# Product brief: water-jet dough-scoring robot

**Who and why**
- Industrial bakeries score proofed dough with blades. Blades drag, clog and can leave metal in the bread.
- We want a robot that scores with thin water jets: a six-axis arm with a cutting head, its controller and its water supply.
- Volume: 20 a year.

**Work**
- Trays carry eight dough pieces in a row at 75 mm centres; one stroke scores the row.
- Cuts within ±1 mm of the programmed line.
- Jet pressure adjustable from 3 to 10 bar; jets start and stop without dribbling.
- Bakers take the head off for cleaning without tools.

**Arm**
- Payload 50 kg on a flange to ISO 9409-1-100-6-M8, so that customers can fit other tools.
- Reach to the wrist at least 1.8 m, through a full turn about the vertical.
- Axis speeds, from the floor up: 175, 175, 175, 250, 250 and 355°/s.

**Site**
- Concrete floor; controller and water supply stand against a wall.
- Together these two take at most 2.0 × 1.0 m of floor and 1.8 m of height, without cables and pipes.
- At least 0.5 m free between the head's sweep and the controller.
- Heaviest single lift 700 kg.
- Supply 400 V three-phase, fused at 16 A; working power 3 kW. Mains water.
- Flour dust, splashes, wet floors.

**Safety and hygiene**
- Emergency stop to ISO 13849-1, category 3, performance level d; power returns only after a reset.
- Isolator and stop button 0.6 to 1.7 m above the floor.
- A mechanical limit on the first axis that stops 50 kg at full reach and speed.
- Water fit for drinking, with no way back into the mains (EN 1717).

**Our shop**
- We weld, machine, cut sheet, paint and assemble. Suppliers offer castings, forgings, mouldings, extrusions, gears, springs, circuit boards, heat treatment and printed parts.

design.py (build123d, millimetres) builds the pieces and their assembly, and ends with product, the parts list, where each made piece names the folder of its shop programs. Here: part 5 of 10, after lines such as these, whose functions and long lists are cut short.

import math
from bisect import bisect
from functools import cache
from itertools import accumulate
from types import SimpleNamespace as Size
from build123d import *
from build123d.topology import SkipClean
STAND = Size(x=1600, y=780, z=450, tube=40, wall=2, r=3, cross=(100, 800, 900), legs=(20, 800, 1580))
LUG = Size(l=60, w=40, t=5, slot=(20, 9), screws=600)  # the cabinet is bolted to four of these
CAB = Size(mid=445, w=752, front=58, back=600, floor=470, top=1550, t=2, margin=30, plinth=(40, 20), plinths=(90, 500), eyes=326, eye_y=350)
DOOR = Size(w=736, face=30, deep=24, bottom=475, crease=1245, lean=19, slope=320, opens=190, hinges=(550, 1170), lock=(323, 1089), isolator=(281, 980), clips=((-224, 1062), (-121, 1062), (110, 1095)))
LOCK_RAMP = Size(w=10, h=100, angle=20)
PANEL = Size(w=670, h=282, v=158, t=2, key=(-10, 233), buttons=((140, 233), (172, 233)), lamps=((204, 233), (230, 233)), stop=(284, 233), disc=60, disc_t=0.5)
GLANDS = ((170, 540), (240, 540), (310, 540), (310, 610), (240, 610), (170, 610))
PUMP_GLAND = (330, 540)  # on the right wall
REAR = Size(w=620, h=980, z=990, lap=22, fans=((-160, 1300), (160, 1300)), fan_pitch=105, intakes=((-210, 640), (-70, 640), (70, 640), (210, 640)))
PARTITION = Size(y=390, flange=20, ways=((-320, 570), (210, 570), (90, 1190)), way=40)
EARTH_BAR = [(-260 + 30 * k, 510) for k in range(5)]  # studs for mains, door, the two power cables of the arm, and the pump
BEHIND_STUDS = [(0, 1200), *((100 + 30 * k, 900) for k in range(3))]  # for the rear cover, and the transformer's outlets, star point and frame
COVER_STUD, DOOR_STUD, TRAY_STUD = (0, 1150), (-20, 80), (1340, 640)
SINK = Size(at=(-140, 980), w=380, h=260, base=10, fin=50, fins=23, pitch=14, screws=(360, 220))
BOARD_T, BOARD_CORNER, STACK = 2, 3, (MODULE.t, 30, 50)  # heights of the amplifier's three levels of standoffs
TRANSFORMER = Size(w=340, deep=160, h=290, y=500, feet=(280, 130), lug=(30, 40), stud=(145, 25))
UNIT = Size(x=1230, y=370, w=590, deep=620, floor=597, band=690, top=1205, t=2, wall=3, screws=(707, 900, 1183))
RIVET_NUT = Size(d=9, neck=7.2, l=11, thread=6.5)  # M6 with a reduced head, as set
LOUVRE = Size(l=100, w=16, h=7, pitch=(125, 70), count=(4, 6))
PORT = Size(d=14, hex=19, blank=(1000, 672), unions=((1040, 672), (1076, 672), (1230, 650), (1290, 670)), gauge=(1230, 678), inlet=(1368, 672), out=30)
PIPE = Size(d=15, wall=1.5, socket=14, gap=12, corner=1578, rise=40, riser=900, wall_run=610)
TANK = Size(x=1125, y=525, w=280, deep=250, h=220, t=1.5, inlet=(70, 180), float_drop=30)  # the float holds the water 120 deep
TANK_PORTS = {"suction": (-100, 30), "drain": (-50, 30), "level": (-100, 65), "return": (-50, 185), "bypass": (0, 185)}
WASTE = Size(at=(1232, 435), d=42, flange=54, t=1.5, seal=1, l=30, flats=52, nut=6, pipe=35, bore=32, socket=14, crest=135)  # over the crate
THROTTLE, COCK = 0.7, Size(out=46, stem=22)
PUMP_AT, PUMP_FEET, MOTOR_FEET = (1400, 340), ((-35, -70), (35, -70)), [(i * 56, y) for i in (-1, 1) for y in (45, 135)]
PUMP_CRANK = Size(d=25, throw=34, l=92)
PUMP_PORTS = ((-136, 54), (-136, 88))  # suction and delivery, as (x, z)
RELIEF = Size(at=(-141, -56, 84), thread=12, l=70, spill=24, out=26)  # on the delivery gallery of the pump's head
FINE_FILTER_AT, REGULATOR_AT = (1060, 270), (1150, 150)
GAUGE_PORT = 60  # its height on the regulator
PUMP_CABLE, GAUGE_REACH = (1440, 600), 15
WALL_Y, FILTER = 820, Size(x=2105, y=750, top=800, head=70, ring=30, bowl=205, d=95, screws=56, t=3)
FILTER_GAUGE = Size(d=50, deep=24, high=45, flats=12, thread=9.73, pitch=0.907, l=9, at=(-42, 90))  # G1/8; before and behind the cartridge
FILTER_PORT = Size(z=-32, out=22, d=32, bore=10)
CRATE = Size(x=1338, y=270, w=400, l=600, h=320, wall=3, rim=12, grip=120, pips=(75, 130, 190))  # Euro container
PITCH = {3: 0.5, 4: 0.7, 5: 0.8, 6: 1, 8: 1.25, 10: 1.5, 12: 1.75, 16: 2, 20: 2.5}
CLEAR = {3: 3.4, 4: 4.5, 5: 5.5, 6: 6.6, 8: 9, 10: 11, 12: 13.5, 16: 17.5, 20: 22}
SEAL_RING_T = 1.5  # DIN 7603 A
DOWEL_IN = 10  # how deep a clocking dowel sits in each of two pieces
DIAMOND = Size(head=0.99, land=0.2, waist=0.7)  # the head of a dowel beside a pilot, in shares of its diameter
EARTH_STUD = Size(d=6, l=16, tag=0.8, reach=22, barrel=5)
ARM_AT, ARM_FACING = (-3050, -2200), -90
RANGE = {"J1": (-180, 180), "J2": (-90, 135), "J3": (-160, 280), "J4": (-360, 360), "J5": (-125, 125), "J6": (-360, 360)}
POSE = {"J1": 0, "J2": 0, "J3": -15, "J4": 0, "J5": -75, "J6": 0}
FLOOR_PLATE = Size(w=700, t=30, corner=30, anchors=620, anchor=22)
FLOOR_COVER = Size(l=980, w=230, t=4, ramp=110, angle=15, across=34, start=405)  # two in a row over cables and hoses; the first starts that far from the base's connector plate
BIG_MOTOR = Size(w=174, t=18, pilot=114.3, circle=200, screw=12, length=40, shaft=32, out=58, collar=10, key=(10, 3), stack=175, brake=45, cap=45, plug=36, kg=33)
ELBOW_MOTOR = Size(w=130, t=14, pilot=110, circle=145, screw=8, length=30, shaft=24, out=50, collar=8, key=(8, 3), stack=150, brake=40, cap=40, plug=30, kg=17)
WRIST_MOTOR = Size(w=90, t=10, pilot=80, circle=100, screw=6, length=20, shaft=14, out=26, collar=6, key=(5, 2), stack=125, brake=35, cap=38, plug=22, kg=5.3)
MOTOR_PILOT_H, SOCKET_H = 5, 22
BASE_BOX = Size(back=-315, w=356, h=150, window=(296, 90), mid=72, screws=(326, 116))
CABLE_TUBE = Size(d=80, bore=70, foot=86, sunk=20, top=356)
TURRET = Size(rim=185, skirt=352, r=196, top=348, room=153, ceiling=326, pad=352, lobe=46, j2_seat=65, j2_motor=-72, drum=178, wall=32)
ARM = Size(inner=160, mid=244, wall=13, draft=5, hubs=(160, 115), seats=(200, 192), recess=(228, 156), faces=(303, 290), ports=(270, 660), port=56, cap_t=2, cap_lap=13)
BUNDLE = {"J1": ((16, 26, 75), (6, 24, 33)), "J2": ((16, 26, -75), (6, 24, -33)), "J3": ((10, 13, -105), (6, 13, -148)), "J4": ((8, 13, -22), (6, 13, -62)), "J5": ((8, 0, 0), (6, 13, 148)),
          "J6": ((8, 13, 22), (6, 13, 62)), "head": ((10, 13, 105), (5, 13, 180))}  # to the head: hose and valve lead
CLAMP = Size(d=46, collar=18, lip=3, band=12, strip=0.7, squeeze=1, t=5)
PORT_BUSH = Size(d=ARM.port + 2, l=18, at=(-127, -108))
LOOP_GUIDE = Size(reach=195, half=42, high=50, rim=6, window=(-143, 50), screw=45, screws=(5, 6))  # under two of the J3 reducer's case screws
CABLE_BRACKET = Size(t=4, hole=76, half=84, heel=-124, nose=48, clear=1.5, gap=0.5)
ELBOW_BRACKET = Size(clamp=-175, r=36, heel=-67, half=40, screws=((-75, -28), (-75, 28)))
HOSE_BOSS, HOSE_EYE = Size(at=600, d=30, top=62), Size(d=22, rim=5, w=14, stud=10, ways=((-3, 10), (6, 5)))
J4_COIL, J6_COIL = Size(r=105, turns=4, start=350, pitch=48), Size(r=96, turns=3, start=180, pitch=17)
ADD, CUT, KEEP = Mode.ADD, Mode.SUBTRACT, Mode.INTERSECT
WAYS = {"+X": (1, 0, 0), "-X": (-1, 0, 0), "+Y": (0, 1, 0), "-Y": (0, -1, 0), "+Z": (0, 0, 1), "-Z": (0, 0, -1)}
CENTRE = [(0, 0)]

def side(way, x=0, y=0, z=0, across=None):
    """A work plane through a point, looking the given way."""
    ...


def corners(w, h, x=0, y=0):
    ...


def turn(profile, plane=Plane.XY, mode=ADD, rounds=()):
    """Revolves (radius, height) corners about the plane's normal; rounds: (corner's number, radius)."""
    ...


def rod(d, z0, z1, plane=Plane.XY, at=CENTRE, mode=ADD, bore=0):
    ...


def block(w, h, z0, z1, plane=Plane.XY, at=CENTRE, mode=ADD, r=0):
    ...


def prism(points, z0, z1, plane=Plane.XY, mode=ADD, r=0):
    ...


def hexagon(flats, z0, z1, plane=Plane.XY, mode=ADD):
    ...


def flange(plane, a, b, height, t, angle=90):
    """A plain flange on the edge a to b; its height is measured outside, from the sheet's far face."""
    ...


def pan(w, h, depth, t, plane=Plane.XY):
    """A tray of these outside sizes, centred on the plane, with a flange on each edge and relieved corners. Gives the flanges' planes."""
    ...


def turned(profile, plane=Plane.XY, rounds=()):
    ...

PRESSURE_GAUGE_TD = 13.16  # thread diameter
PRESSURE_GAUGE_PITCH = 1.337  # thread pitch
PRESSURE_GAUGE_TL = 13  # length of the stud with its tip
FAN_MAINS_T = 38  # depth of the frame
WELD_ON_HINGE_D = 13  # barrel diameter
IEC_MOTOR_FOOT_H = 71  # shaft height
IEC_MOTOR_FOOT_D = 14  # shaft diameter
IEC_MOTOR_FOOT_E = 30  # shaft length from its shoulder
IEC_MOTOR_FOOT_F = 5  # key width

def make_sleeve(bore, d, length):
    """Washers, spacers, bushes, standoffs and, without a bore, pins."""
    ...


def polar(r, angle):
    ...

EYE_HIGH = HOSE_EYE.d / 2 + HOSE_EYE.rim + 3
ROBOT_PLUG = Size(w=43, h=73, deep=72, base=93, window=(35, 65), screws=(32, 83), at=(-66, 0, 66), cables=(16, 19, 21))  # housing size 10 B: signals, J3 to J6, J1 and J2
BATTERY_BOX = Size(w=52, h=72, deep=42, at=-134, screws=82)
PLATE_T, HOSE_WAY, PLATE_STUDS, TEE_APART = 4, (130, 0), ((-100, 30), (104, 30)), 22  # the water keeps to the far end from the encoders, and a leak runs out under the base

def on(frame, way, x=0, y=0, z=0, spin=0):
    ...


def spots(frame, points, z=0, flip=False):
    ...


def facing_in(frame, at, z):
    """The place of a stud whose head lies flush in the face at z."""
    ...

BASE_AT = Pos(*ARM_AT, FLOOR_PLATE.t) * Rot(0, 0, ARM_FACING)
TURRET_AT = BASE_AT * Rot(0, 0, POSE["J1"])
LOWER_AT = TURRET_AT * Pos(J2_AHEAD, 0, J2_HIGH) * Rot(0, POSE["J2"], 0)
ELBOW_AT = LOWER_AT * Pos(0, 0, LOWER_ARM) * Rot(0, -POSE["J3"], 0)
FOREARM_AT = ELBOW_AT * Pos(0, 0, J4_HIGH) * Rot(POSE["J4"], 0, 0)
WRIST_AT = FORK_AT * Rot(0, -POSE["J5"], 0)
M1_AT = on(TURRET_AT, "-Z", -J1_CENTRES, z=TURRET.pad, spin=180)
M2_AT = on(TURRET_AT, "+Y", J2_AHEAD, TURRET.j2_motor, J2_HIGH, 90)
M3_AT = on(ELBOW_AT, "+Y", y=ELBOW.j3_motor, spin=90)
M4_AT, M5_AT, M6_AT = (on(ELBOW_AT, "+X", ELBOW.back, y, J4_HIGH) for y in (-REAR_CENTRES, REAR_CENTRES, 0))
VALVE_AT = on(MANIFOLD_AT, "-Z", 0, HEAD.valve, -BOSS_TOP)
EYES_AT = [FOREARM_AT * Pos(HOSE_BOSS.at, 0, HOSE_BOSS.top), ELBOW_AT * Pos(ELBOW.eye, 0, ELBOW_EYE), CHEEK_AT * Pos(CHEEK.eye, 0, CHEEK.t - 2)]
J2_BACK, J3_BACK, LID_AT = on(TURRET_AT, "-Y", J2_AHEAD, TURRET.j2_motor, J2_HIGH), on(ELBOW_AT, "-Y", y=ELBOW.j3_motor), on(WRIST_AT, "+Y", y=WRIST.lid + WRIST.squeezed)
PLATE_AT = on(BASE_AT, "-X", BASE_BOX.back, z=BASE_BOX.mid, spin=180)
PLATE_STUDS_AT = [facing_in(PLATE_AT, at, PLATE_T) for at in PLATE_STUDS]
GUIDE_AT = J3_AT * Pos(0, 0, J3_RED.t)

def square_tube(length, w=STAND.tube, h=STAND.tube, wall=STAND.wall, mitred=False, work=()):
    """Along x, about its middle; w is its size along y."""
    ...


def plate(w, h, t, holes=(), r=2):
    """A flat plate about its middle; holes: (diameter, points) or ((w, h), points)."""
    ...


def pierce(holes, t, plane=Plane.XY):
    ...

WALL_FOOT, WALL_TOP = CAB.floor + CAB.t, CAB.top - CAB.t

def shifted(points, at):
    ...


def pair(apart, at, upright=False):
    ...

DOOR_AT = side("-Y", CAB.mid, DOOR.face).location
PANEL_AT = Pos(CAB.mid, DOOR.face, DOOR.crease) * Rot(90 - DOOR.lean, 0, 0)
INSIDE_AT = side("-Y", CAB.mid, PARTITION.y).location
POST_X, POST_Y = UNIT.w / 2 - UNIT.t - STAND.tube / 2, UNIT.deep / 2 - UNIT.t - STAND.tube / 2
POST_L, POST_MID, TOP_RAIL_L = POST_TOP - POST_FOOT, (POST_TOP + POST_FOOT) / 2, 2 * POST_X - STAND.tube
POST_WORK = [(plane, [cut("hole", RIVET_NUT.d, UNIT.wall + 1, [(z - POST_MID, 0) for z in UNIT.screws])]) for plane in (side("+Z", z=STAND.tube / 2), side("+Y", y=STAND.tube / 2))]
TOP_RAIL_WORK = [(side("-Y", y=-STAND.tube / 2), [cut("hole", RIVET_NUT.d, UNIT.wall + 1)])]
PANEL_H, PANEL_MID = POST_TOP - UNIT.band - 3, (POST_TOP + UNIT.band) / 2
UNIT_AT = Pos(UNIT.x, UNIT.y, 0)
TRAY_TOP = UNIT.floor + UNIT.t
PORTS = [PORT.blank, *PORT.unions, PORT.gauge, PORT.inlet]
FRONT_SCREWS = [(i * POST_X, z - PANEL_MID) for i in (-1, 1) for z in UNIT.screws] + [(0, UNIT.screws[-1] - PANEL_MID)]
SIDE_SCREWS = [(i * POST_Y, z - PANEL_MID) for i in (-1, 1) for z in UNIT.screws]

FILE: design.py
LOUVRES = [((i - (LOUVRE.count[0] - 1) / 2) * LOUVRE.pitch[0], (j - (LOUVRE.count[1] - 1) / 2) * LOUVRE.pitch[1]) for j in range(LOUVRE.count[1]) for i in range(LOUVRE.count[0])]


def make_post():
    return square_tube(POST_L, wall=UNIT.wall, work=POST_WORK)


def make_top_rail():
    return square_tube(TOP_RAIL_L, wall=UNIT.wall, work=TOP_RAIL_WORK)


def make_tray():
    t, floor, middle = UNIT.t, side("+Z", z=UNIT.floor), (-UNIT.x, -UNIT.y)
    x, y, u, v, high = UNIT.w / 2 - 2 * t, UNIT.deep / 2 - 2 * t, POST_X - STAND.tube / 2, POST_Y - STAND.tube / 2, UNIT.band - UNIT.floor
    with BuildPart() as tray:
        block(2 * x, 2 * v, 0, t, floor)
        block(2 * u, 2 * y, 0, t, floor)
        for a, b, wide in (((-u, -y), (u, -y), UNIT.w), ((x, -v), (x, v), UNIT.deep - 2 * t - 1), ((u, y), (-u, y), UNIT.w), ((-x, v), (-x, -v), UNIT.deep - 2 * t - 1)):
            wall = flange(floor, a, b, high, t)
            block(wide, high - 6 * t, 0, t, wall, [(math.dist(a, b) / 2, -high / 2 - t)])
        pierce([(PORT.d + 0.3, shifted(PORTS, (-UNIT.x, 0)))], t, side("-Y", y=t - UNIT.deep / 2))
        pierce([(CLEAR[6], shifted(shifted([*MOTOR_FEET, *PUMP_FEET], PUMP_AT), middle)), (CLEAR[8], shifted([FINE_FILTER_AT, REGULATOR_AT], middle)), (PARTITION.way, shifted([PUMP_CABLE], middle)),
                (EARTH_STUD.d, shifted([TRAY_STUD], middle)), (WASTE.d + 0.5, shifted([WASTE.at], middle))], t, floor)
    return tray.part


def make_unit_lid():
    return plate(UNIT.w, UNIT.deep, UNIT.t, r=3)


def make_front_panel():
    return plate(UNIT.w, PANEL_H, UNIT.t, [(CLEAR[6], FRONT_SCREWS)])


SIDE_W = UNIT.deep - 2 * UNIT.t - 1


def make_side_panel():
    t, l, w, h = UNIT.t, LOUVRE.l / 2, LOUVRE.w / 2, LOUVRE.h
    with BuildPart(mode=Mode.PRIVATE) as hood:
        prism([(-w, 0), (w, 0), (-w, h)], -l, l, side("+X"))
        prism([(-l, 0), (l, 0), (l - h, h), (h - l, h)], -w, w, side("-Y"), KEEP)
    with BuildPart() as panel:
        add(plate(SIDE_W, PANEL_H, t, [(CLEAR[6], SIDE_SCREWS)], 0))
        with Locations(*[(x, y, t) for x, y in LOUVRES]):
            add(hood.part)
        with Locations(*LOUVRES):
            add(hood.part, mode=CUT)
        block(2 * l - 1, 0.1, 0, t + h, at=shifted(LOUVRES, (0, -w)), mode=CUT)
    return panel.part


def make_tank_shell():
    t, half, long = TANK.t, TANK.w / 2 - 2 * TANK.t, TANK.deep / 2
    with BuildPart() as shell:
        block(2 * half, 2 * long, 0, t)
        flange(Plane.XY, (half, -long), (half, long), TANK.h, t)
        flange(Plane.XY, (-half, long), (-half, -long), TANK.h, t)
        pierce([(WASTE.d + 0.5, shifted([WASTE.at], (-TANK.x, -TANK.y)))], t)
    return shell.part


def make_tank_front():
    return plate(TANK.w, TANK.h, TANK.t, [(PORT.d + 0.3, shifted([*TANK_PORTS.values(), TANK.inlet], (0, -TANK.h / 2)))], 3)


def make_tank_back():
    return plate(TANK.w, TANK.h, TANK.t, r=3)


def make_tank_lid():
    with BuildPart() as lid:
        pan(TANK.w + 8, TANK.deep + 11, 14, TANK.t)
        rod(6, 0, TANK.t, mode=CUT)  # vent
    return lid.part


STUB_L = PIPE.corner - PORT.inlet[0] - 2 * PIPE.gap
RISER_L, WALL_PIPE_L = PIPE.riser - 2 * PIPE.gap, PIPE.wall_run - 2 * PIPE.gap


def pipe(length):
    with BuildPart() as tube:
        rod(PIPE.d, 0, length, bore=PIPE.d - 2 * PIPE.wall)
    return tube.part


def make_inlet_pipe():
    return pipe(STUB_L)


def make_riser():
    return pipe(RISER_L)


def make_wall_pipe():
    return pipe(WALL_PIPE_L)

def make_filter_bracket():
    """Lies on the filter's head, and hangs on the wall."""
    t, reach = FILTER.t, WALL_Y - FILTER.y - 2 * FILTER.t
    with BuildPart() as bracket:
        block(110, reach + 30, 0, t, at=[(0, reach / 2 - 15)])
        wall = flange(Plane.XY, (55, reach), (-55, reach), 50, t)
        pierce([(CLEAR[6], pair(FILTER.screws, (0, 0))), (FILTER_GAUGE.flats + 3, [(FILTER_GAUGE.at[0], 0)])], t)
        pierce([(CLEAR[6], pair(80, (55, -28)))], t, wall)
    return bracket.part


# ---------------------------------------------------------------- Bought parts of the water unit; on a fitting z = 0 is the wall's outer face
def make_union(bore=7):
    """A bulkhead union with a push-in end for 10 mm hose on each side; without a bore, its blanking plug."""
    with BuildPart() as union:
        hexagon(PORT.hex, 0, 6)
        rod(PORT.d, -18, 0)
        if bore:
            turn([(0, 6), (8, 6), (8, 17, 1), (6.5, 17), (6.5, 20), (0, 20)])
            rod(bore, -18, 20, mode=CUT)
            rod(10, 8, 20, mode=CUT)
            rod(10, -18, -8, mode=CUT)
    return union.part


def make_rivet_nut():
    n = RIVET_NUT
    return turned([(3, -n.l), (n.d / 2, -n.l, 0.4), (n.d / 2, 0), (n.neck / 2, 0), (n.neck / 2, n.thread - n.l), (3, n.thread - n.l)])


def make_cock_body():
    """A ball valve on a bulkhead thread; its stem stands along +y."""
    with BuildPart() as cock:
        rod(PORT.d, -18, 0)
        hexagon(PORT.hex, 0, COCK.out - 12)
        rod(16, COCK.out - 12, COCK.out)
        rod(7, -18, COCK.out, mode=CUT)
        rod(10, COCK.out - 12, COCK.out, mode=CUT)
        rod(6.1, 4, PORT.hex, side("+Y", z=COCK.stem), mode=CUT)
    return cock.part


def make_cock_handle():
    with BuildPart() as handle:
        rod(6, 4.1, 14, side("+Y", z=COCK.stem))
        block(30, 8, 12, 22, side("+Y", z=COCK.stem), r=3)
    return handle.part


def make_hose_adapter():
    """Pressed onto the pipe's end, at z = 0."""
    return turned([(PIPE.d / 2, -PIPE.socket), (11.5, -PIPE.socket, 1), (11.5, -8), (10, -7), (10, 6), (8, 8), (8, 20, 1), (5, 20), (5, 8), (3.5, 8), (3.5, 0), (PIPE.d / 2, 0)])


def make_bulkhead_elbow(socket, deep, reach):
    """Its branch lies along +x, PORT.out from the wall."""
    branch = side("+X", z=PORT.out)
    with BuildPart() as elbow:
        hexagon(PORT.hex, 0, 6)
        rod(PORT.d, -18, 0)
        turn([(0, 6), (9, 6), (9, PORT.out + 10, 3), (0, PORT.out + 10)])
        rod(20, -4, reach, branch)
        rod(7, -18, PORT.out + 2, mode=CUT)
        rod(10, -18, -8, mode=CUT)
        rod(7, 0, reach, branch, mode=CUT)
        rod(socket, reach - deep, reach, branch, mode=CUT)
    return elbow.part


def make_press_elbow():
    """Its sockets lie along +x and +y."""
    end = PIPE.gap + PIPE.socket
    with BuildPart() as elbow:
        Sphere(9.5)
        for way_out in ("+X", "+Y"):
            turn([(0, 0), (8.5, 0), (8.5, PIPE.gap - 2), (10, PIPE.gap), (10, end - 6), (11.5, end - 5), (11.5, end, 1), (0, end)], side(way_out))
        for way_out in ("+X", "+Y"):
            turn([(0, -5), (6, -5), (6, PIPE.gap), (PIPE.d / 2, PIPE.gap), (PIPE.d / 2, end), (0, end)], side(way_out), CUT)
    return elbow.part


def make_pipe_clip(reach):
    with BuildPart() as clip:
        rod(PIPE.d + 8, -8, 8)
        rod(10, PIPE.d / 2, reach, side("+X"))
        rod(36, reach - 3, reach, side("+X"))
        rod(PIPE.d, -8, 8, mode=CUT)
    return clip.part


def make_float_valve():
    """Goes in from inside the tank, where z is negative; its shoulder lies on the wall's inner face."""
    with BuildPart() as valve:
        turn([(5, 20), (PORT.d / 2, 20), (PORT.d / 2, 0), (13, 0), (13, -40), (0, -40), (0, -30), (5, -30)])
        arm = Plane(Pos(0, 0, -36) * Rot(-TANK.float_drop, 0, 0))
        rod(6, -74, 0, arm)
        turn([(0, -154), (28, -154), (28, -74), (0, -74)], arm, rounds=[(1, 22), (2, 22)])
        rod(8, 0, 14, side("-Y", z=-22), mode=CUT)
    return valve.part


def make_tank_waste():
    """With z = 0 under its flange."""
    w = WASTE
    return turned([(w.bore / 2, -w.l), (w.d / 2, -w.l, 0.8), (w.d / 2, 0), (w.flange / 2, 0), (w.flange / 2, w.t, 1), (w.pipe / 2, w.t), (w.pipe / 2, -w.socket), (w.bore / 2, -w.socket)])


def make_standpipe():
    """Plugs the waste, and is pulled to empty the tank. It spills the 7 l/min of a stuck float 8 mm over its crest, 24 under the float valve's outlet."""
    return make_sleeve(WASTE.bore, WASTE.pipe, WASTE.socket + WASTE.crest - TANK.t - WASTE.seal)


def make_level_switch():
    with BuildPart() as switch:
        hexagon(PORT.hex, 0, 6)
        turn([(0, -23), (4, -19), (4, -18), (PORT.d / 2, -18), (PORT.d / 2, 0), (5, 0), (5, 16, 1), (0, 16)])
    return switch.part


def make_relief_valve():
    """Screws into the pump's head; it spills along -x."""
    r, spill = RELIEF, side("-X", z=RELIEF.spill)
    with BuildPart() as valve:
        turn([(0, -r.thread), (PORT.d / 2, -r.thread, 0.8), (PORT.d / 2, 0), (9, 0), (9, 8), (12, 8), (12, r.l - 14, 2), (7, r.l - 14), (7, r.l, 1), (0, r.l)])
        hexagon(PORT.hex + 3, 0, 8)
        rod(16, 0, r.out, spill)
        rod(7, -r.thread, r.spill - 8, mode=CUT)
        rod(10, r.out - 12, r.out, spill, mode=CUT)
    return valve.part


def make_pump_crank():
    with BuildPart() as crank:
        rod(PUMP_CRANK.d, 6, PUMP_CRANK.l)
        rod(PUMP_CRANK.throw, IEC_MOTOR_FOOT_E + 6.1, PUMP_CRANK.l - 6.1)
        rod(IEC_MOTOR_FOOT_D, 0, IEC_MOTOR_FOOT_E + 2, mode=CUT)
        block(IEC_MOTOR_FOOT_F + 0.03, 10, 0, IEC_MOTOR_FOOT_E + 2, at=[(0, 5)], mode=CUT)
    return crank.part


def make_pump():
    """The motor's shaft comes in along -y."""
    with BuildPart() as case:
        block(96, 100, 20, 120, at=[(0, -56)], r=14)
        fillet(case.edges().group_by(Axis.Z)[-1], 10)
        block(96, 40, 0, 20, at=[(0, PUMP_FEET[0][1])], r=6)
        block(50, 84, 48, 94, at=[(-70, -56)], r=4)
        rod(22, 120, 134, at=[(0, -56)])
        rod(PUMP_CRANK.d + 0.1, 0, PUMP_CRANK.l + 0.1, side("-Y", z=IEC_MOTOR_FOOT_H), mode=CUT)
        rod(PUMP_CRANK.throw + 0.1, IEC_MOTOR_FOOT_E + 6, PUMP_CRANK.l - 6, side("-Y", z=IEC_MOTOR_FOOT_H), mode=CUT)
        rod(6, 0, 16, at=PUMP_FEET, mode=CUT)
        block(46, 92, 44, 98, at=[(-118, -56)], r=8)  # the head, with its valve caps and ports
        rod(20, 98, 108, at=[(-118, -56 + k * 28) for k in (-1, 0, 1)])
        rod(20, 70, 116, side("-Y"), PUMP_PORTS)
        rod(10, 80, 116, side("-Y"), PUMP_PORTS, CUT)
        rod(PORT.d, -RELIEF.thread - 2, 0, side("-X", *RELIEF.at), mode=CUT)
    return case.part


def make_line_unit(d, high, ports, knob=0):
    """An upright filter housing or regulator with one screw from below, and a port on each side at that height. The regulator has one more for the gauge, and its bypass on +y."""
    with BuildPart() as unit:
        turn([(0, 0), (d / 2, 0, 3), (d / 2, high, 3), (0, high)])
        if knob:
            turn([(0, high), (10, high), (10, high + 14), (knob / 2, high + 14), (knob / 2, high + 40, 3), (0, high + 40)])
            for plane in (side("+X", z=GAUGE_PORT), side("+Y", z=ports)):
                rod(18, 0, d / 2 + 14, plane)
                rod(10, 0, d / 2 + 14, plane, mode=CUT)
        rod(18, -d / 2 - 14, d / 2 + 14, side("+X", z=ports))
        rod(10, -d / 2 - 14, d / 2 + 14, side("+X", z=ports), mode=CUT)
        rod(8, 0, 14, mode=CUT)
    return unit.part


def make_filter_head():
    f, p, ports = FILTER, FILTER_PORT, side("+X", z=FILTER_PORT.z)
    with BuildPart() as head:
        turn([(0, -f.head), (f.d / 2 + 4, -f.head), (f.d / 2 + 4, -12, 6), (f.d / 2 - 8, 0), (0, 0)])
        turn([(f.d / 2, -f.head - f.ring), (f.d / 2 + 9, -f.head - f.ring, 2), (f.d / 2 + 9, 4 - f.head, 2), (f.d / 2, 4 - f.head)])
        with PolarLocations(f.d / 2 + 9, 12):
            block(5, 5, 3 - f.head - f.ring, -f.head)
        rod(p.d, -f.d / 2 - p.out, f.d / 2 + p.out, ports)
        gauge_port(FILTER_GAUGE.at[0])
        rod(p.bore, -f.d / 2 - p.out, f.d / 2 + p.out, ports, mode=CUT)
        rod(6, -16, 0, at=pair(f.screws, (0, 0)), mode=CUT)
    return head.part


def gauge_port(x):
    """A boss that rises from the filter's passage to the height of its top."""
    rod(18, FILTER_PORT.z, 0, at=[(x, 0)])
    rod(FILTER_GAUGE.thread, -FILTER_GAUGE.l - 2, 0, at=[(x, 0)], mode=CUT)
    rod(4, FILTER_PORT.z, 0, at=[(x, 0)], mode=CUT)


def make_filter_cross():
    """Screws into the filter's outlet: a gauge above, a plugged drain below, and the hose beyond."""
    p, x, start = FILTER_PORT, FILTER_GAUGE.at[1], FILTER.d / 2 + FILTER_PORT.out
    run, drain = side("+X", z=p.z), side("-Z", x, z=p.z)
    with BuildPart() as cross:
        rod(p.bore, start - 10, start, run)
        rod(20, start, x + 40, run)
        rod(18, 0, 45, drain)
        hexagon(19, 45, 60, drain)
        gauge_port(x)
        rod(7, start - 10, x + 40, run, mode=CUT)
        rod(p.bore, x + 22, x + 40, run, mode=CUT)
    return cross.part


def make_filter_gauge():
    """Stands on the shoulder of its thread, and looks toward -y."""
    g, face = FILTER_GAUGE, side("-Y", z=FILTER_GAUGE.high)
    with BuildPart() as gauge:
        rod(g.thread, -g.l, 0)
        hexagon(g.flats, 0, g.high - g.d / 2 + 3)
        turn([(0, -8), (g.d / 2, -8, 1.5), (g.d / 2, g.deep - 8, 1), (g.d / 2 - 3, g.deep - 8), (g.d / 2 - 3, g.deep - 13), (0, g.deep - 13)], face)
        rod(3, -g.l, 10, mode=CUT)
    return gauge.part


def make_filter_dial():
    g = FILTER_GAUGE
    face = side("-Y", z=g.high).offset(g.deep - 13)
    with BuildPart() as dial:
        rod(g.d - 6, 0, 1, face)
        with BuildSketch(face.offset(1)) as ticks:
            with PolarLocations(0.37 * g.d, 11, -45, 270, endpoint=True):
                Rectangle(4, 0.8)
        extrude(ticks.sketch, -0.3, mode=CUT)
        prism([(-3, -5), (-5, -3), (11, 11.5), (11.5, 11)], 1, 2, face)
    return dial.part


def make_filter_bowl():
    f, low = FILTER, -FILTER.head - FILTER.ring - FILTER.bowl
    return turned([(0, low), (f.d / 2 - 5, low), (f.d / 2, -f.head - f.ring), (f.d / 2, -f.head), (f.d / 2 - 4, -f.head), (f.d / 2 - 9, low + 5), (0, low + 5)], rounds=[(1, 18), (5, 14)])


def make_crate():
    c = CRATE
    w, l = c.w - 2 * c.rim, c.l - 2 * c.rim
    with BuildPart() as crate:
        block(w, l, 0, c.h, r=8)
        for z0, z1 in ((0, 14), (c.h - 34, c.h - 28), (c.h - 8, c.h)):
            block(c.w, c.l, z0, z1, r=14)
        block(5, c.l, 0, c.h, at=[(i * x, 0) for i in (-1, 1) for x in (c.w / 2 - 24, c.w / 2 - 56)])
        block(c.w, 5, 0, c.h, at=[(0, i * y) for i in (-1, 1) for y in (c.l / 2 - 24, c.l / 2 - 56)])
        block(c.grip, c.l, c.h - 72, c.h - 56, r=4)
        block(c.wall, c.l - c.rim, c.h - 60, c.h - 30, at=pair(c.grip - 10, (0, 0)))  # ribs from each grip to the rim
        rod(6, -l / 2 - c.wall, l / 2 + c.wall, side("-Y"), at=[(i * (c.w / 2 - 40), z) for i in (-1, 1) for z in c.pips])  # for label holders
        block(w - 2 * c.wall, l - 2 * c.wall, c.wall, c.h, mode=CUT, r=5)
    return crate.part


def from_the_left(points):
    return [(-y, z) for y, z in points]


def on_panel(at, z=PANEL.t):
    return PANEL_AT * Pos(*at, z)


CAB_AT = Pos(CAB.mid, 0, 0)
LEFT_AT, RIGHT_AT = side("-X", CAB.mid - CAB.w / 2, across="-Y").location, side("+X", CAB.mid + CAB.w / 2).location
BACK_AT = side("+Y", CAB.mid, CAB.back, across="-X").location
AMP_AT = INSIDE_AT * Pos(*SINK.at, SINK.base)
LEVELS = [sum(STACK[:k + 1]) + k * BOARD_T for k in range(len(STACK))]  # undersides of the amplifier's boards
HINGES_AT = [side("-Y", CAB.mid - DOOR.w / 2 - WELD_ON_HINGE_D / 2, CAB.front, z).location for z in DOOR.hinges]
LOCK_AT, ISOLATOR_AT, STOP_AT = DOOR_AT * Pos(*DOOR.lock), DOOR_AT * Pos(*DOOR.isolator), on_panel(PANEL.stop, PANEL.t + PANEL.disc_t)
FANS_AT, GLANDS_AT = spots(BACK_AT, REAR.fans, -FAN_MAINS_T), spots(LEFT_AT, from_the_left(GLANDS)) + spots(RIGHT_AT, [PUMP_GLAND])
POSTS_AT = [side(out, UNIT.x + i * POST_X, UNIT.y + j * POST_Y, POST_MID, "+Z").location for out, i, j in (("-Y", -1, -1), ("+X", 1, -1), ("+Y", 1, 1), ("-X", -1, 1))]
UNIT_FEET = corners(2 * POST_X, 2 * POST_Y, UNIT.x, UNIT.y)
ENDS_AT = [UNIT_AT * Rot(0, 0, a) * side("-Y", y=UNIT.t - UNIT.deep / 2, z=PANEL_MID).location for a in (0, 180)]
SIDES_AT = [UNIT_AT * Rot(0, 0, a) * side("-Y", y=UNIT.t - UNIT.w / 2, z=PANEL_MID).location for a in (-90, 90)]
TRAY_AT = Pos(0, 0, TRAY_TOP)
PUMP_BASE = TRAY_AT * Pos(*PUMP_AT)
PUMP_SHAFT_AT = on(PUMP_BASE, "-Y", z=IEC_MOTOR_FOOT_H)
RELIEF_AT, WASTE_AT = on(PUMP_BASE, "-X", *RELIEF.at), TRAY_AT * Pos(*WASTE.at, TANK.t + WASTE.seal)
BAND_AT = side("-Y", y=UNIT.y - UNIT.deep / 2).location
TANK_AT = side("-Y", TANK.x, TANK.y - TANK.deep / 2 - TANK.t, TRAY_TOP).location
GAUGE_AT = Pos(PORT.gauge[0], UNIT.y - UNIT.deep / 2 - PORT.out, PORT.gauge[1] + GAUGE_REACH)
GAUGE_THREAD = {"male": False, "d": PRESSURE_GAUGE_TD, "pitch": PRESSURE_GAUGE_PITCH, "from": [GAUGE_REACH, 0, PORT.out], "to": [GAUGE_REACH - PRESSURE_GAUGE_TL, 0, PORT.out]}  # G1/4
RELIEF_THREAD = {"male": False, "d": PORT.d, "pitch": 1.5, "from": list(RELIEF.at), "to": [RELIEF.at[0] + RELIEF.thread + 2, *RELIEF.at[1:]]}
STUB_AT = side("+X", PORT.inlet[0], UNIT.y - UNIT.deep / 2 - PORT.out, PORT.inlet[1]).location
RISER_AT = Pos(PIPE.corner, UNIT.y - UNIT.deep / 2 - PORT.out, PORT.inlet[1]) * Rot(PIPE.rise, 0, 0)
WALL_PIPE_AT = Pos((RISER_AT * Pos(0, PIPE.riser, 0)).position)
FILTER_AT = Pos(FILTER.x, FILTER.y, FILTER.top)
TANK_FITTING = {name: TANK_AT * Pos(*at, SEAL_RING_T) for name, at in TANK_PORTS.items()}
LUGS_AT = [Pos(x + i * (STAND.tube + LUG.l) / 2, y, STAND.z - LUG.t) for x, i in zip(STAND.cross, (1, -1)) for y in CAB.plinths]
RAMP_AT = Pos(CAB.mid + CAB.w / 2 - CAB.margin, CAB.front, DOOR.lock[1]) * Rot(0, 0, LOCK_RAMP.angle) * side("+Y", -LOCK_RAMP.w / 2).location
BAR_STUDS_AT, BEHIND_STUDS_AT = spots(INSIDE_AT, EARTH_BAR, -CAB.t), [facing_in(INSIDE_AT, at, 0) for at in BEHIND_STUDS]
TRANSFORMER_STUD_AT = on(CAB_AT, "+Y", TRANSFORMER.stud[0], TRANSFORMER.y, WALL_FOOT + TRANSFORMER.h + TRANSFORMER.stud[1], 180)
COVER_STUD_AT, DOOR_STUD_AT, TRAY_STUD_AT = facing_in(BACK_AT, COVER_STUD, CAB.t), facing_in(PANEL_AT, DOOR_STUD, 0), Pos(*TRAY_STUD, UNIT.floor) * Rot(0, 0, -90)
PANEL_SCREWS_AT = [place for at in ENDS_AT for place in spots(at, FRONT_SCREWS)] + [place for at in SIDES_AT for place in spots(at, SIDE_SCREWS)]


# ---------------------------------------------------------------- Words for the product
IRON, ALLOY, STAINLESS, SHEET, GEAR_STEEL = "cast iron", "aluminium A356", "stainless steel 304", "steel DC01", "case-hardening steel 16MnCr5"
YELLOW, CHARCOAL, CREAM, SLATE, BRUSHED, STEEL = "#f2c500 paint", "#26272a paint", "#d9d3a7 paint", "#55575b paint", "stainless steel", "steel"


def copies(name, last, first=1):
    return [f"{name}-{k}" for k in range(first, last + 1)]


def way(frame, name):
    return [round(v, 6) for v in Plane(frame).from_local_coords(WAYS[name]) - frame.position]


def point(frame, x=0, y=0, z=0):
    return [round(v, 3) for v in Plane(frame).from_local_coords((x, y, z))]


def made(folder, material, finish, **more):
    return {"folder": folder, "material": material, "finish": finish, **more}


def bought(name, material, finish, grams, *threads, **more):
    return {"bought": name, "material": material, "finish": finish, "grams": round(grams, 1), **({"threads": sum(threads, [])} if threads else {}), **more}


def diamond_dowel(pin, d):
    name = f"diamond locating pin {d} m6 x {pin.bounding_box().size.Z:.0f}, head {DIAMOND.head * d:g} x {DOWEL_IN}, hardened and ground"
    return bought(name, "steel", STEEL, 0.00785 * pin.volume)


def thread(d, z0, z1, at=CENTRE, male=False, pitch=None):
    return [{"male": male, "d": d, "pitch": pitch or PITCH[d], "from": [x, y, z0], "to": [x, y, z1]} for x, y in at]


def gauge_thread(x):
    return thread(FILTER_GAUGE.thread, 0, -FILTER_GAUGE.l - 2, [(x, 0)], pitch=FILTER_GAUGE.pitch)


def outlet_thread(male):
    mouth = FILTER.d / 2 + FILTER_PORT.out
    return [{"male": male, "d": FILTER_PORT.bore, "pitch": 1, "from": [mouth, 0, FILTER_PORT.z], "to": [mouth - (10 if male else 12), 0, FILTER_PORT.z]}]


def planned(work):
    """The tapped holes among a piece's machined features."""
    return [{"male": False, "d": f.d, "pitch": PITCH[f.d], "from": point(plane.location, x, y, f.top), "to": point(plane.location, x, y, f.top - f.depth)}
            for plane, features in work for f in features if f.kind == "tap" for x, y in f.at]


def move(frame, x=0, y=0, z=0):
    return [round(v, 3) for v in Plane(frame).from_local_coords((x, y, z)) - frame.position]


def reducer(axis):
    """The copies of one bought reducer."""
    parts = [f"{axis} {part}-1" for part in ("reducer case", "reducer carrier", "reducer input", "reducer seal", "case ring", "face ring")]
    return parts + copies(f"{axis} main bearing", 2) + copies(f"{axis} input bearing", 0 if axis in ("J2", "J3") else 2)


def from_the_side(name, frame, points, lift):
    """Each screw of a ring comes in radially, and then goes down its hole."""
    return [{"put": [f"{name}-{k}"], "path": [move(frame, z=lift), move(frame, 2 * x, 2 * y)]} for k, (x, y) in enumerate(points, 1)]


def hinge(name, parent, child, frame, axis="+Z", **more):
    return {"name": name, "type": "hinge", "on": parent, "moves": child, "at": point(frame), "axis": way(frame, axis), **more}


def travel(axis):
    return [end - POSE[axis] for end in RANGE[axis]]


def couple(follows, drive, ratio, follower, driver, **more):
    return {"follows": follows, "drive": drive, "ratio": ratio, "between": [follower, driver], **more}


def drive(axis, motor, copy, torque, ratio, speed, limit, **more):
    """The motor's stall torque through the gearing, and three times that as its peak; the reducer's own rating is the limit."""
    rated = torque * ratio * EFFICIENCY
    return {"joint": axis, "by": [f"{motor} stator-{copy}", f"{motor} rotor-{copy}"], "rated": round(min(rated, limit)), "peak": round(min(3 * rated, 2.5 * limit)), "speed": speed, "brake": True, **more}


def stops_on(link, frame):
    """Names the points of a cable's way in one frame; a heading that is left out follows from the neighbours."""
    def stop(x, y, z, heading=None):
        return link, Vector(point(frame, x, y, z)), heading and Vector(move(frame, *WAYS.get(heading, heading))).normalized()
    return stop


def alongside(stops, place):
    """The way of one cable of a bundle that starts level and runs through these stops."""
    last = stops[0][2]
    aside, way_through = last.cross(Vector(0, 0, -1)) * place[1] + Vector(0, 0, place[0]), []
    for link, at, heading in stops:
        if last.cross(heading).length > 1e-6:
            aside = aside.rotate(Axis((0, 0, 0), last.cross(heading)), last.get_angle(heading))
        way_through.append((link, at + aside, last := heading))
    return way_through


def cable(d, finish, *stops):
    ahead = [heading or ((at - stops[k - 1][1]).normalized() + (stops[k + 1][1] - at).normalized()).normalized() for k, (_, at, heading) in enumerate(stops)]
    return {"d": d, "finish": finish, "through": [[link, [round(v, 1) for v in at], [round(v, 3) for v in heading]] for (link, at, _), heading in zip(stops, ahead)]}


EFFICIENCY = 0.8
BIG_SERVO = "AC servo motor 4.5 kW, 200 V, 30 N m, 4000 rpm, with 90 V brake and absolute encoder"
ELBOW_SERVO = "AC servo motor 2.5 kW, 200 V, 12 N m, 4000 rpm, with 90 V brake and absolute encoder"
WRIST_SERVO = "AC servo motor 1 kW, 200 V, 4 N m, 4000 rpm, with 90 V brake and absolute encoder"
REDUCER = {"J1": "hollow cycloidal reducer RV-200C, 34.86:1, with centre gear in ball bearings, and O-rings", "J2": "cycloidal reducer RV-320E, 129:1, with O-rings",
           "J3": "cycloidal reducer RV-125N, 121:1, with O-rings", "J4": "hollow cycloidal reducer RV-50C, 32.54:1, with centre gear in ball bearings, and O-rings",
           "J5": "cycloidal reducer RV-25N, 41:1, with input shaft in ball bearings, and O-rings", "J6": "cycloidal reducer RV-25N, 63:1, with input shaft in ball bearings, and O-rings"}
SMALL_GAUGE = "pressure gauge 50, 0 to 10 bar, G1/8 below"
WASTE_SET = "standpipe waste M42 x 1.5, stainless, with seal, back nut and plug-in overflow pipe"
NEEDLE_RACE, THRUST_RACE = "needle roller bearing NKI 25/20, 25 x 38 x 20, with inner ring", "thrust ball bearing F12-21M, 12 x 21 x 5"
WRIST_RACE = "deep groove ball bearing 6810, 50 x 65 x 7"


# ---------------------------------------------------------------- Cables and hoses
BLACK, GREY, ORANGE, BLUE, EARTH, HOSE = "black rubber", "grey plastic", "#d9701a plastic", "#27508f plastic", "#9db52f plastic", "#a9aaa4 plastic"
HOSE_D = BUNDLE["head"][0][0]
in_room, in_cabinet, on_door, on_slope = stops_on("frame", Location()), stops_on("frame", INSIDE_AT), stops_on("door", DOOR_AT), stops_on("door", PANEL_AT)
on_base, on_turret, on_arm, on_elbow, on_forearm = (stops_on(*link) for link in (("frame", BASE_AT), ("turret", TURRET_AT), ("lower arm", LOWER_AT), ("elbow", ELBOW_AT), ("forearm", FOREARM_AT)))
on_plate, on_valve, on_band, on_tank = stops_on("frame", PLATE_AT), stops_on("flange", VALVE_AT), stops_on("frame", BAND_AT), stops_on("frame", TANK_AT)
on_wrist, in_guide, in_clamp = stops_on("wrist", WRIST_AT), stops_on("elbow", GUIDE_AT), stops_on("elbow", J3_BACK * Pos(ELBOW_BRACKET.clamp, 0))
THROUGH_J1 = [on_base(-110, 0, 50, "+X"), on_base(0, 0, 130, "+Z"), on_turret(0, 0, CABLE_TUBE.top, "+Z"), on_turret(0, 0, TURRET.pad + BIG_MOTOR.t + CABLE_BRACKET.t + CLAMP.collar, "+Z")]
TRUNK = [*THROUGH_J1, on_turret(-42, 75, 462, (-0.4, 1, 0.1)),
         on_turret(-370, 260, 640, "+Z"),  # slack for J2: 1040 from clamp to port, and no bend under R85 over its range
         on_arm(-165, ARM.mid, ARM.ports[0], "+X"), on_arm(-108, ARM.mid, ARM.ports[0], "+X"), on_arm(-36, ARM.mid, ARM.ports[0] + 90, "+Z"), on_arm(-26, ARM.mid, ARM.ports[1] - 80, "+Z"),
         on_arm(-89, ARM.mid, ARM.ports[1], "-X"), on_arm(-140, ARM.mid, ARM.ports[1], "-X"),
         on_arm(-670, ARM.mid - 40, ARM.ports[1] + 170, "+Z"),  # slack for J3: 1120 from port to guide, and no bend under R65 at either end of its range
         in_guide(-LOOP_GUIDE.reach - 2 * CLAMP.t - CLAMP.collar - 5, 0, LOOP_GUIDE.high, "+X"), in_guide(-LOOP_GUIDE.reach, 0, LOOP_GUIDE.high, "+X"), in_guide(LOOP_GUIDE.window[0], 0, 0, "-Z"),
         in_clamp(0, 0, -CLAMP.collar - 5, "+Z"), in_clamp(0, 0, 12, "+Z")]
BEHIND_THE_ELBOW = [on_elbow(-255, -150, 20, (-1, 0, 0.4))]
OVER_THE_ELBOW = [on_elbow(-350, -110, 170, (0, 0.3, 1)), on_elbow(-160, -30, 370, "+X")]


def round_the_bundle(frame):
    """The frame, turned about its z until its x lies as the bundle's does there."""
    here = min(range(len(TRUNK)), key=lambda k: (TRUNK[k][1] - frame.position).length)
    return Plane(frame.position, alongside(TRUNK, (1, 0))[here][1] - TRUNK[here][1], Plane(frame).z_dir).location


PORTS_AT = [on(LOWER_AT, "-X", x, ARM.mid, z) for x, z in zip(PORT_BUSH.at, ARM.ports)]
CLAMPS_AT = [on(GUIDE_AT, "-X", -LOOP_GUIDE.reach - CLAMP.t, 0, LOOP_GUIDE.high), facing_in(J3_BACK, (ELBOW_BRACKET.clamp, 0), CLAMP.t) * Rot(0, 0, 180)]


def tag(link, stud, t, heading="-Y"):
    """A wire's end in the ring terminal on an earth stud."""
    return stops_on(link, stud)(0, EARTH_STUD.reach, t + EARTH_STUD.barrel / 2, heading)


def motor_cables(axis, link, m, at, *turret_side):
    """Power with brake, and encoder: from the base's connectors along the trunk to the motor's sockets."""
    socket, plugs = stops_on(link, at), (ROBOT_PLUG.at[2 if m is BIG_MOTOR else 1], ROBOT_PLUG.at[0])
    ends = (m.w / 2 + SOCKET_H, m.plug - m.stack), (0.38 * m.w + 12, -m.stack - m.brake - m.cap / 2)
    for (across, *line), finish, plug, (y, z) in zip(BUNDLE[axis], (ORANGE, BLACK), plugs, ends):
        place = polar(*line)
        if m is WRIST_MOTOR:
            behind = -m.stack - m.brake - m.cap - (40 if finish == ORANGE else 34)
            way_there = alongside(TRUNK + BEHIND_THE_ELBOW, place) + [socket(-60 if axis != "J4" else -30, -70, behind - 55), socket(0, 20, behind, "+Y"), socket(0, y + 5 * across + 15, (z + behind) / 2, "+Z")]
        elif m is ELBOW_MOTOR:
            way_there = alongside(TRUNK, place)
        else:
            way_there = alongside(THROUGH_J1, place) + [on_turret(*p) for p in turret_side]
        yield cable(across, finish, on_plate(plug - place[1] / 3, -place[0] / 2, PLATE_T - 14, "-Z"), *way_there, socket(0, y, z, "-Y"))


def coil(frame, links, c, out, quarters):
    """Windings about a frame's x axis, by quarter turns from its top; one half lies on each link of the joint."""
    for k in quarters:
        a, stop = k * math.pi / 2, stops_on(links[k > 2 * c.turns], frame)
        yield stop(c.start + c.pitch * k / 4, (c.r + out) * math.sin(a), (c.r + out) * math.cos(a), (c.pitch / (2 * math.pi * c.r), math.cos(a), -math.sin(a)))


def to_the_head(k):
    """Hose and valve lead leave the trunk at the elbow. Between their three clamps lie a coil for J4 and a loop for J5, and after the last a coil for J6."""
    place, out = polar(*BUNDLE["head"][k][1:]), HOSE_EYE.ways[k][0]
    clamp = lambda eye, link: [stops_on(link, EYES_AT[eye])(x, 0, EYE_HIGH + out, "+X") for x in (-12, 12)]
    return [*alongside(TRUNK + BEHIND_THE_ELBOW + OVER_THE_ELBOW, place), *clamp(1, "elbow"), stops_on("elbow", FOREARM_AT)(290, 60, 105 + out, (1, 1, -0.6)),
            *coil(FOREARM_AT, ("elbow", "forearm"), J4_COIL, out, range(1, 4 * J4_COIL.turns)), on_forearm(535, -50, 80 + out, (0.4, 0.9, 0.25)), *clamp(0, "forearm"),
            on_forearm(860, -110 - out, 190, (1, -0.25, 0)), *clamp(2, "wrist"), on_wrist(J6_COIL.start - 22, -112 - out, 58, (0.45, 0.6, 0.65)),
            *coil(WRIST_AT, ("wrist", "flange"), J6_COIL, out, range(4 * J6_COIL.turns - 1))]

def arm_cables():
    signals, *power = ROBOT_PLUG.at
    yield from motor_cables("J1", "turret", BIG_MOTOR, M1_AT, (-55, 140, 490), (-135, 165, 490))
    yield from motor_cables("J2", "turret", BIG_MOTOR, M2_AT, (-45, -75, 470), (-45, -170, 545))
    yield from motor_cables("J3", "elbow", ELBOW_MOTOR, M3_AT)
    for axis, at in (("J4", M4_AT), ("J5", M5_AT), ("J6", M6_AT)):
        yield from motor_cables(axis, "elbow", WRIST_MOTOR, at)
    yield cable(BUNDLE["head"][1][0], GREY, on_plate(signals, -18, PLATE_T - 14, "-Z"), *to_the_head(1),
                on_valve(0, -25, 78, "+X"), on_valve(85, 5, 48, "-Z"), on_valve(44, 0, 15, "-X"))
    yield cable(4, BLACK, on_plate(BATTERY_BOX.at, 0, PLATE_T, "-Z"), on_plate(-105, -12, -40), on_plate(signals - 10, -18, PLATE_T - 14, "+Z"))
    # The earth contact of each power insert has a stud of its own on the plate.
    for plug, (u, v), stud in zip(power, PLATE_STUDS, PLATE_STUDS_AT):
        yield cable(4, EARTH, on_plate(plug, 26, PLATE_T - 14, "-Z"), on_plate((plug + u) / 2, v + 4, -45), on_plate(u, 0, -50), on_plate(u, -14, -22), tag("frame", stud, PLATE_T, "-Y"))


def up_the_wall(k):
    """The loop that the cable of a gland hangs in beside the cabinet."""
    y, z = GLANDS[k]
    rise = z - GLANDS[0][1]
    return [in_room(-130, y + 30, 440 + rise), in_room(-370, y + 170, 150 + y / 2 + rise), in_room(-490, 440 + y / 2, 400 + rise), in_room(-580 + 26 * k, 740, 900, "+Z")]


def through_gland(k):
    y, z = GLANDS[k]
    return [in_room(CAB.mid - CAB.w / 2 + 25, y, z, "-X"), in_room(CAB.mid - CAB.w / 2 - 40, y, z, "-X")]


def out_to_the_arm(across, y, z):
    """From the wall's foot, at y, straight out to the base's connector plate, where the line lies that far across; z is its height on the floor."""
    x = ARM_AT[0] - across
    return [in_room(x + 200, y, z, "-X"), in_room(x, y - 200, z, "-Y"), on_plate(across, z - FLOOR_PLATE.t - BASE_BOX.mid, FLOOR_COVER.start - 5, "-Z")]
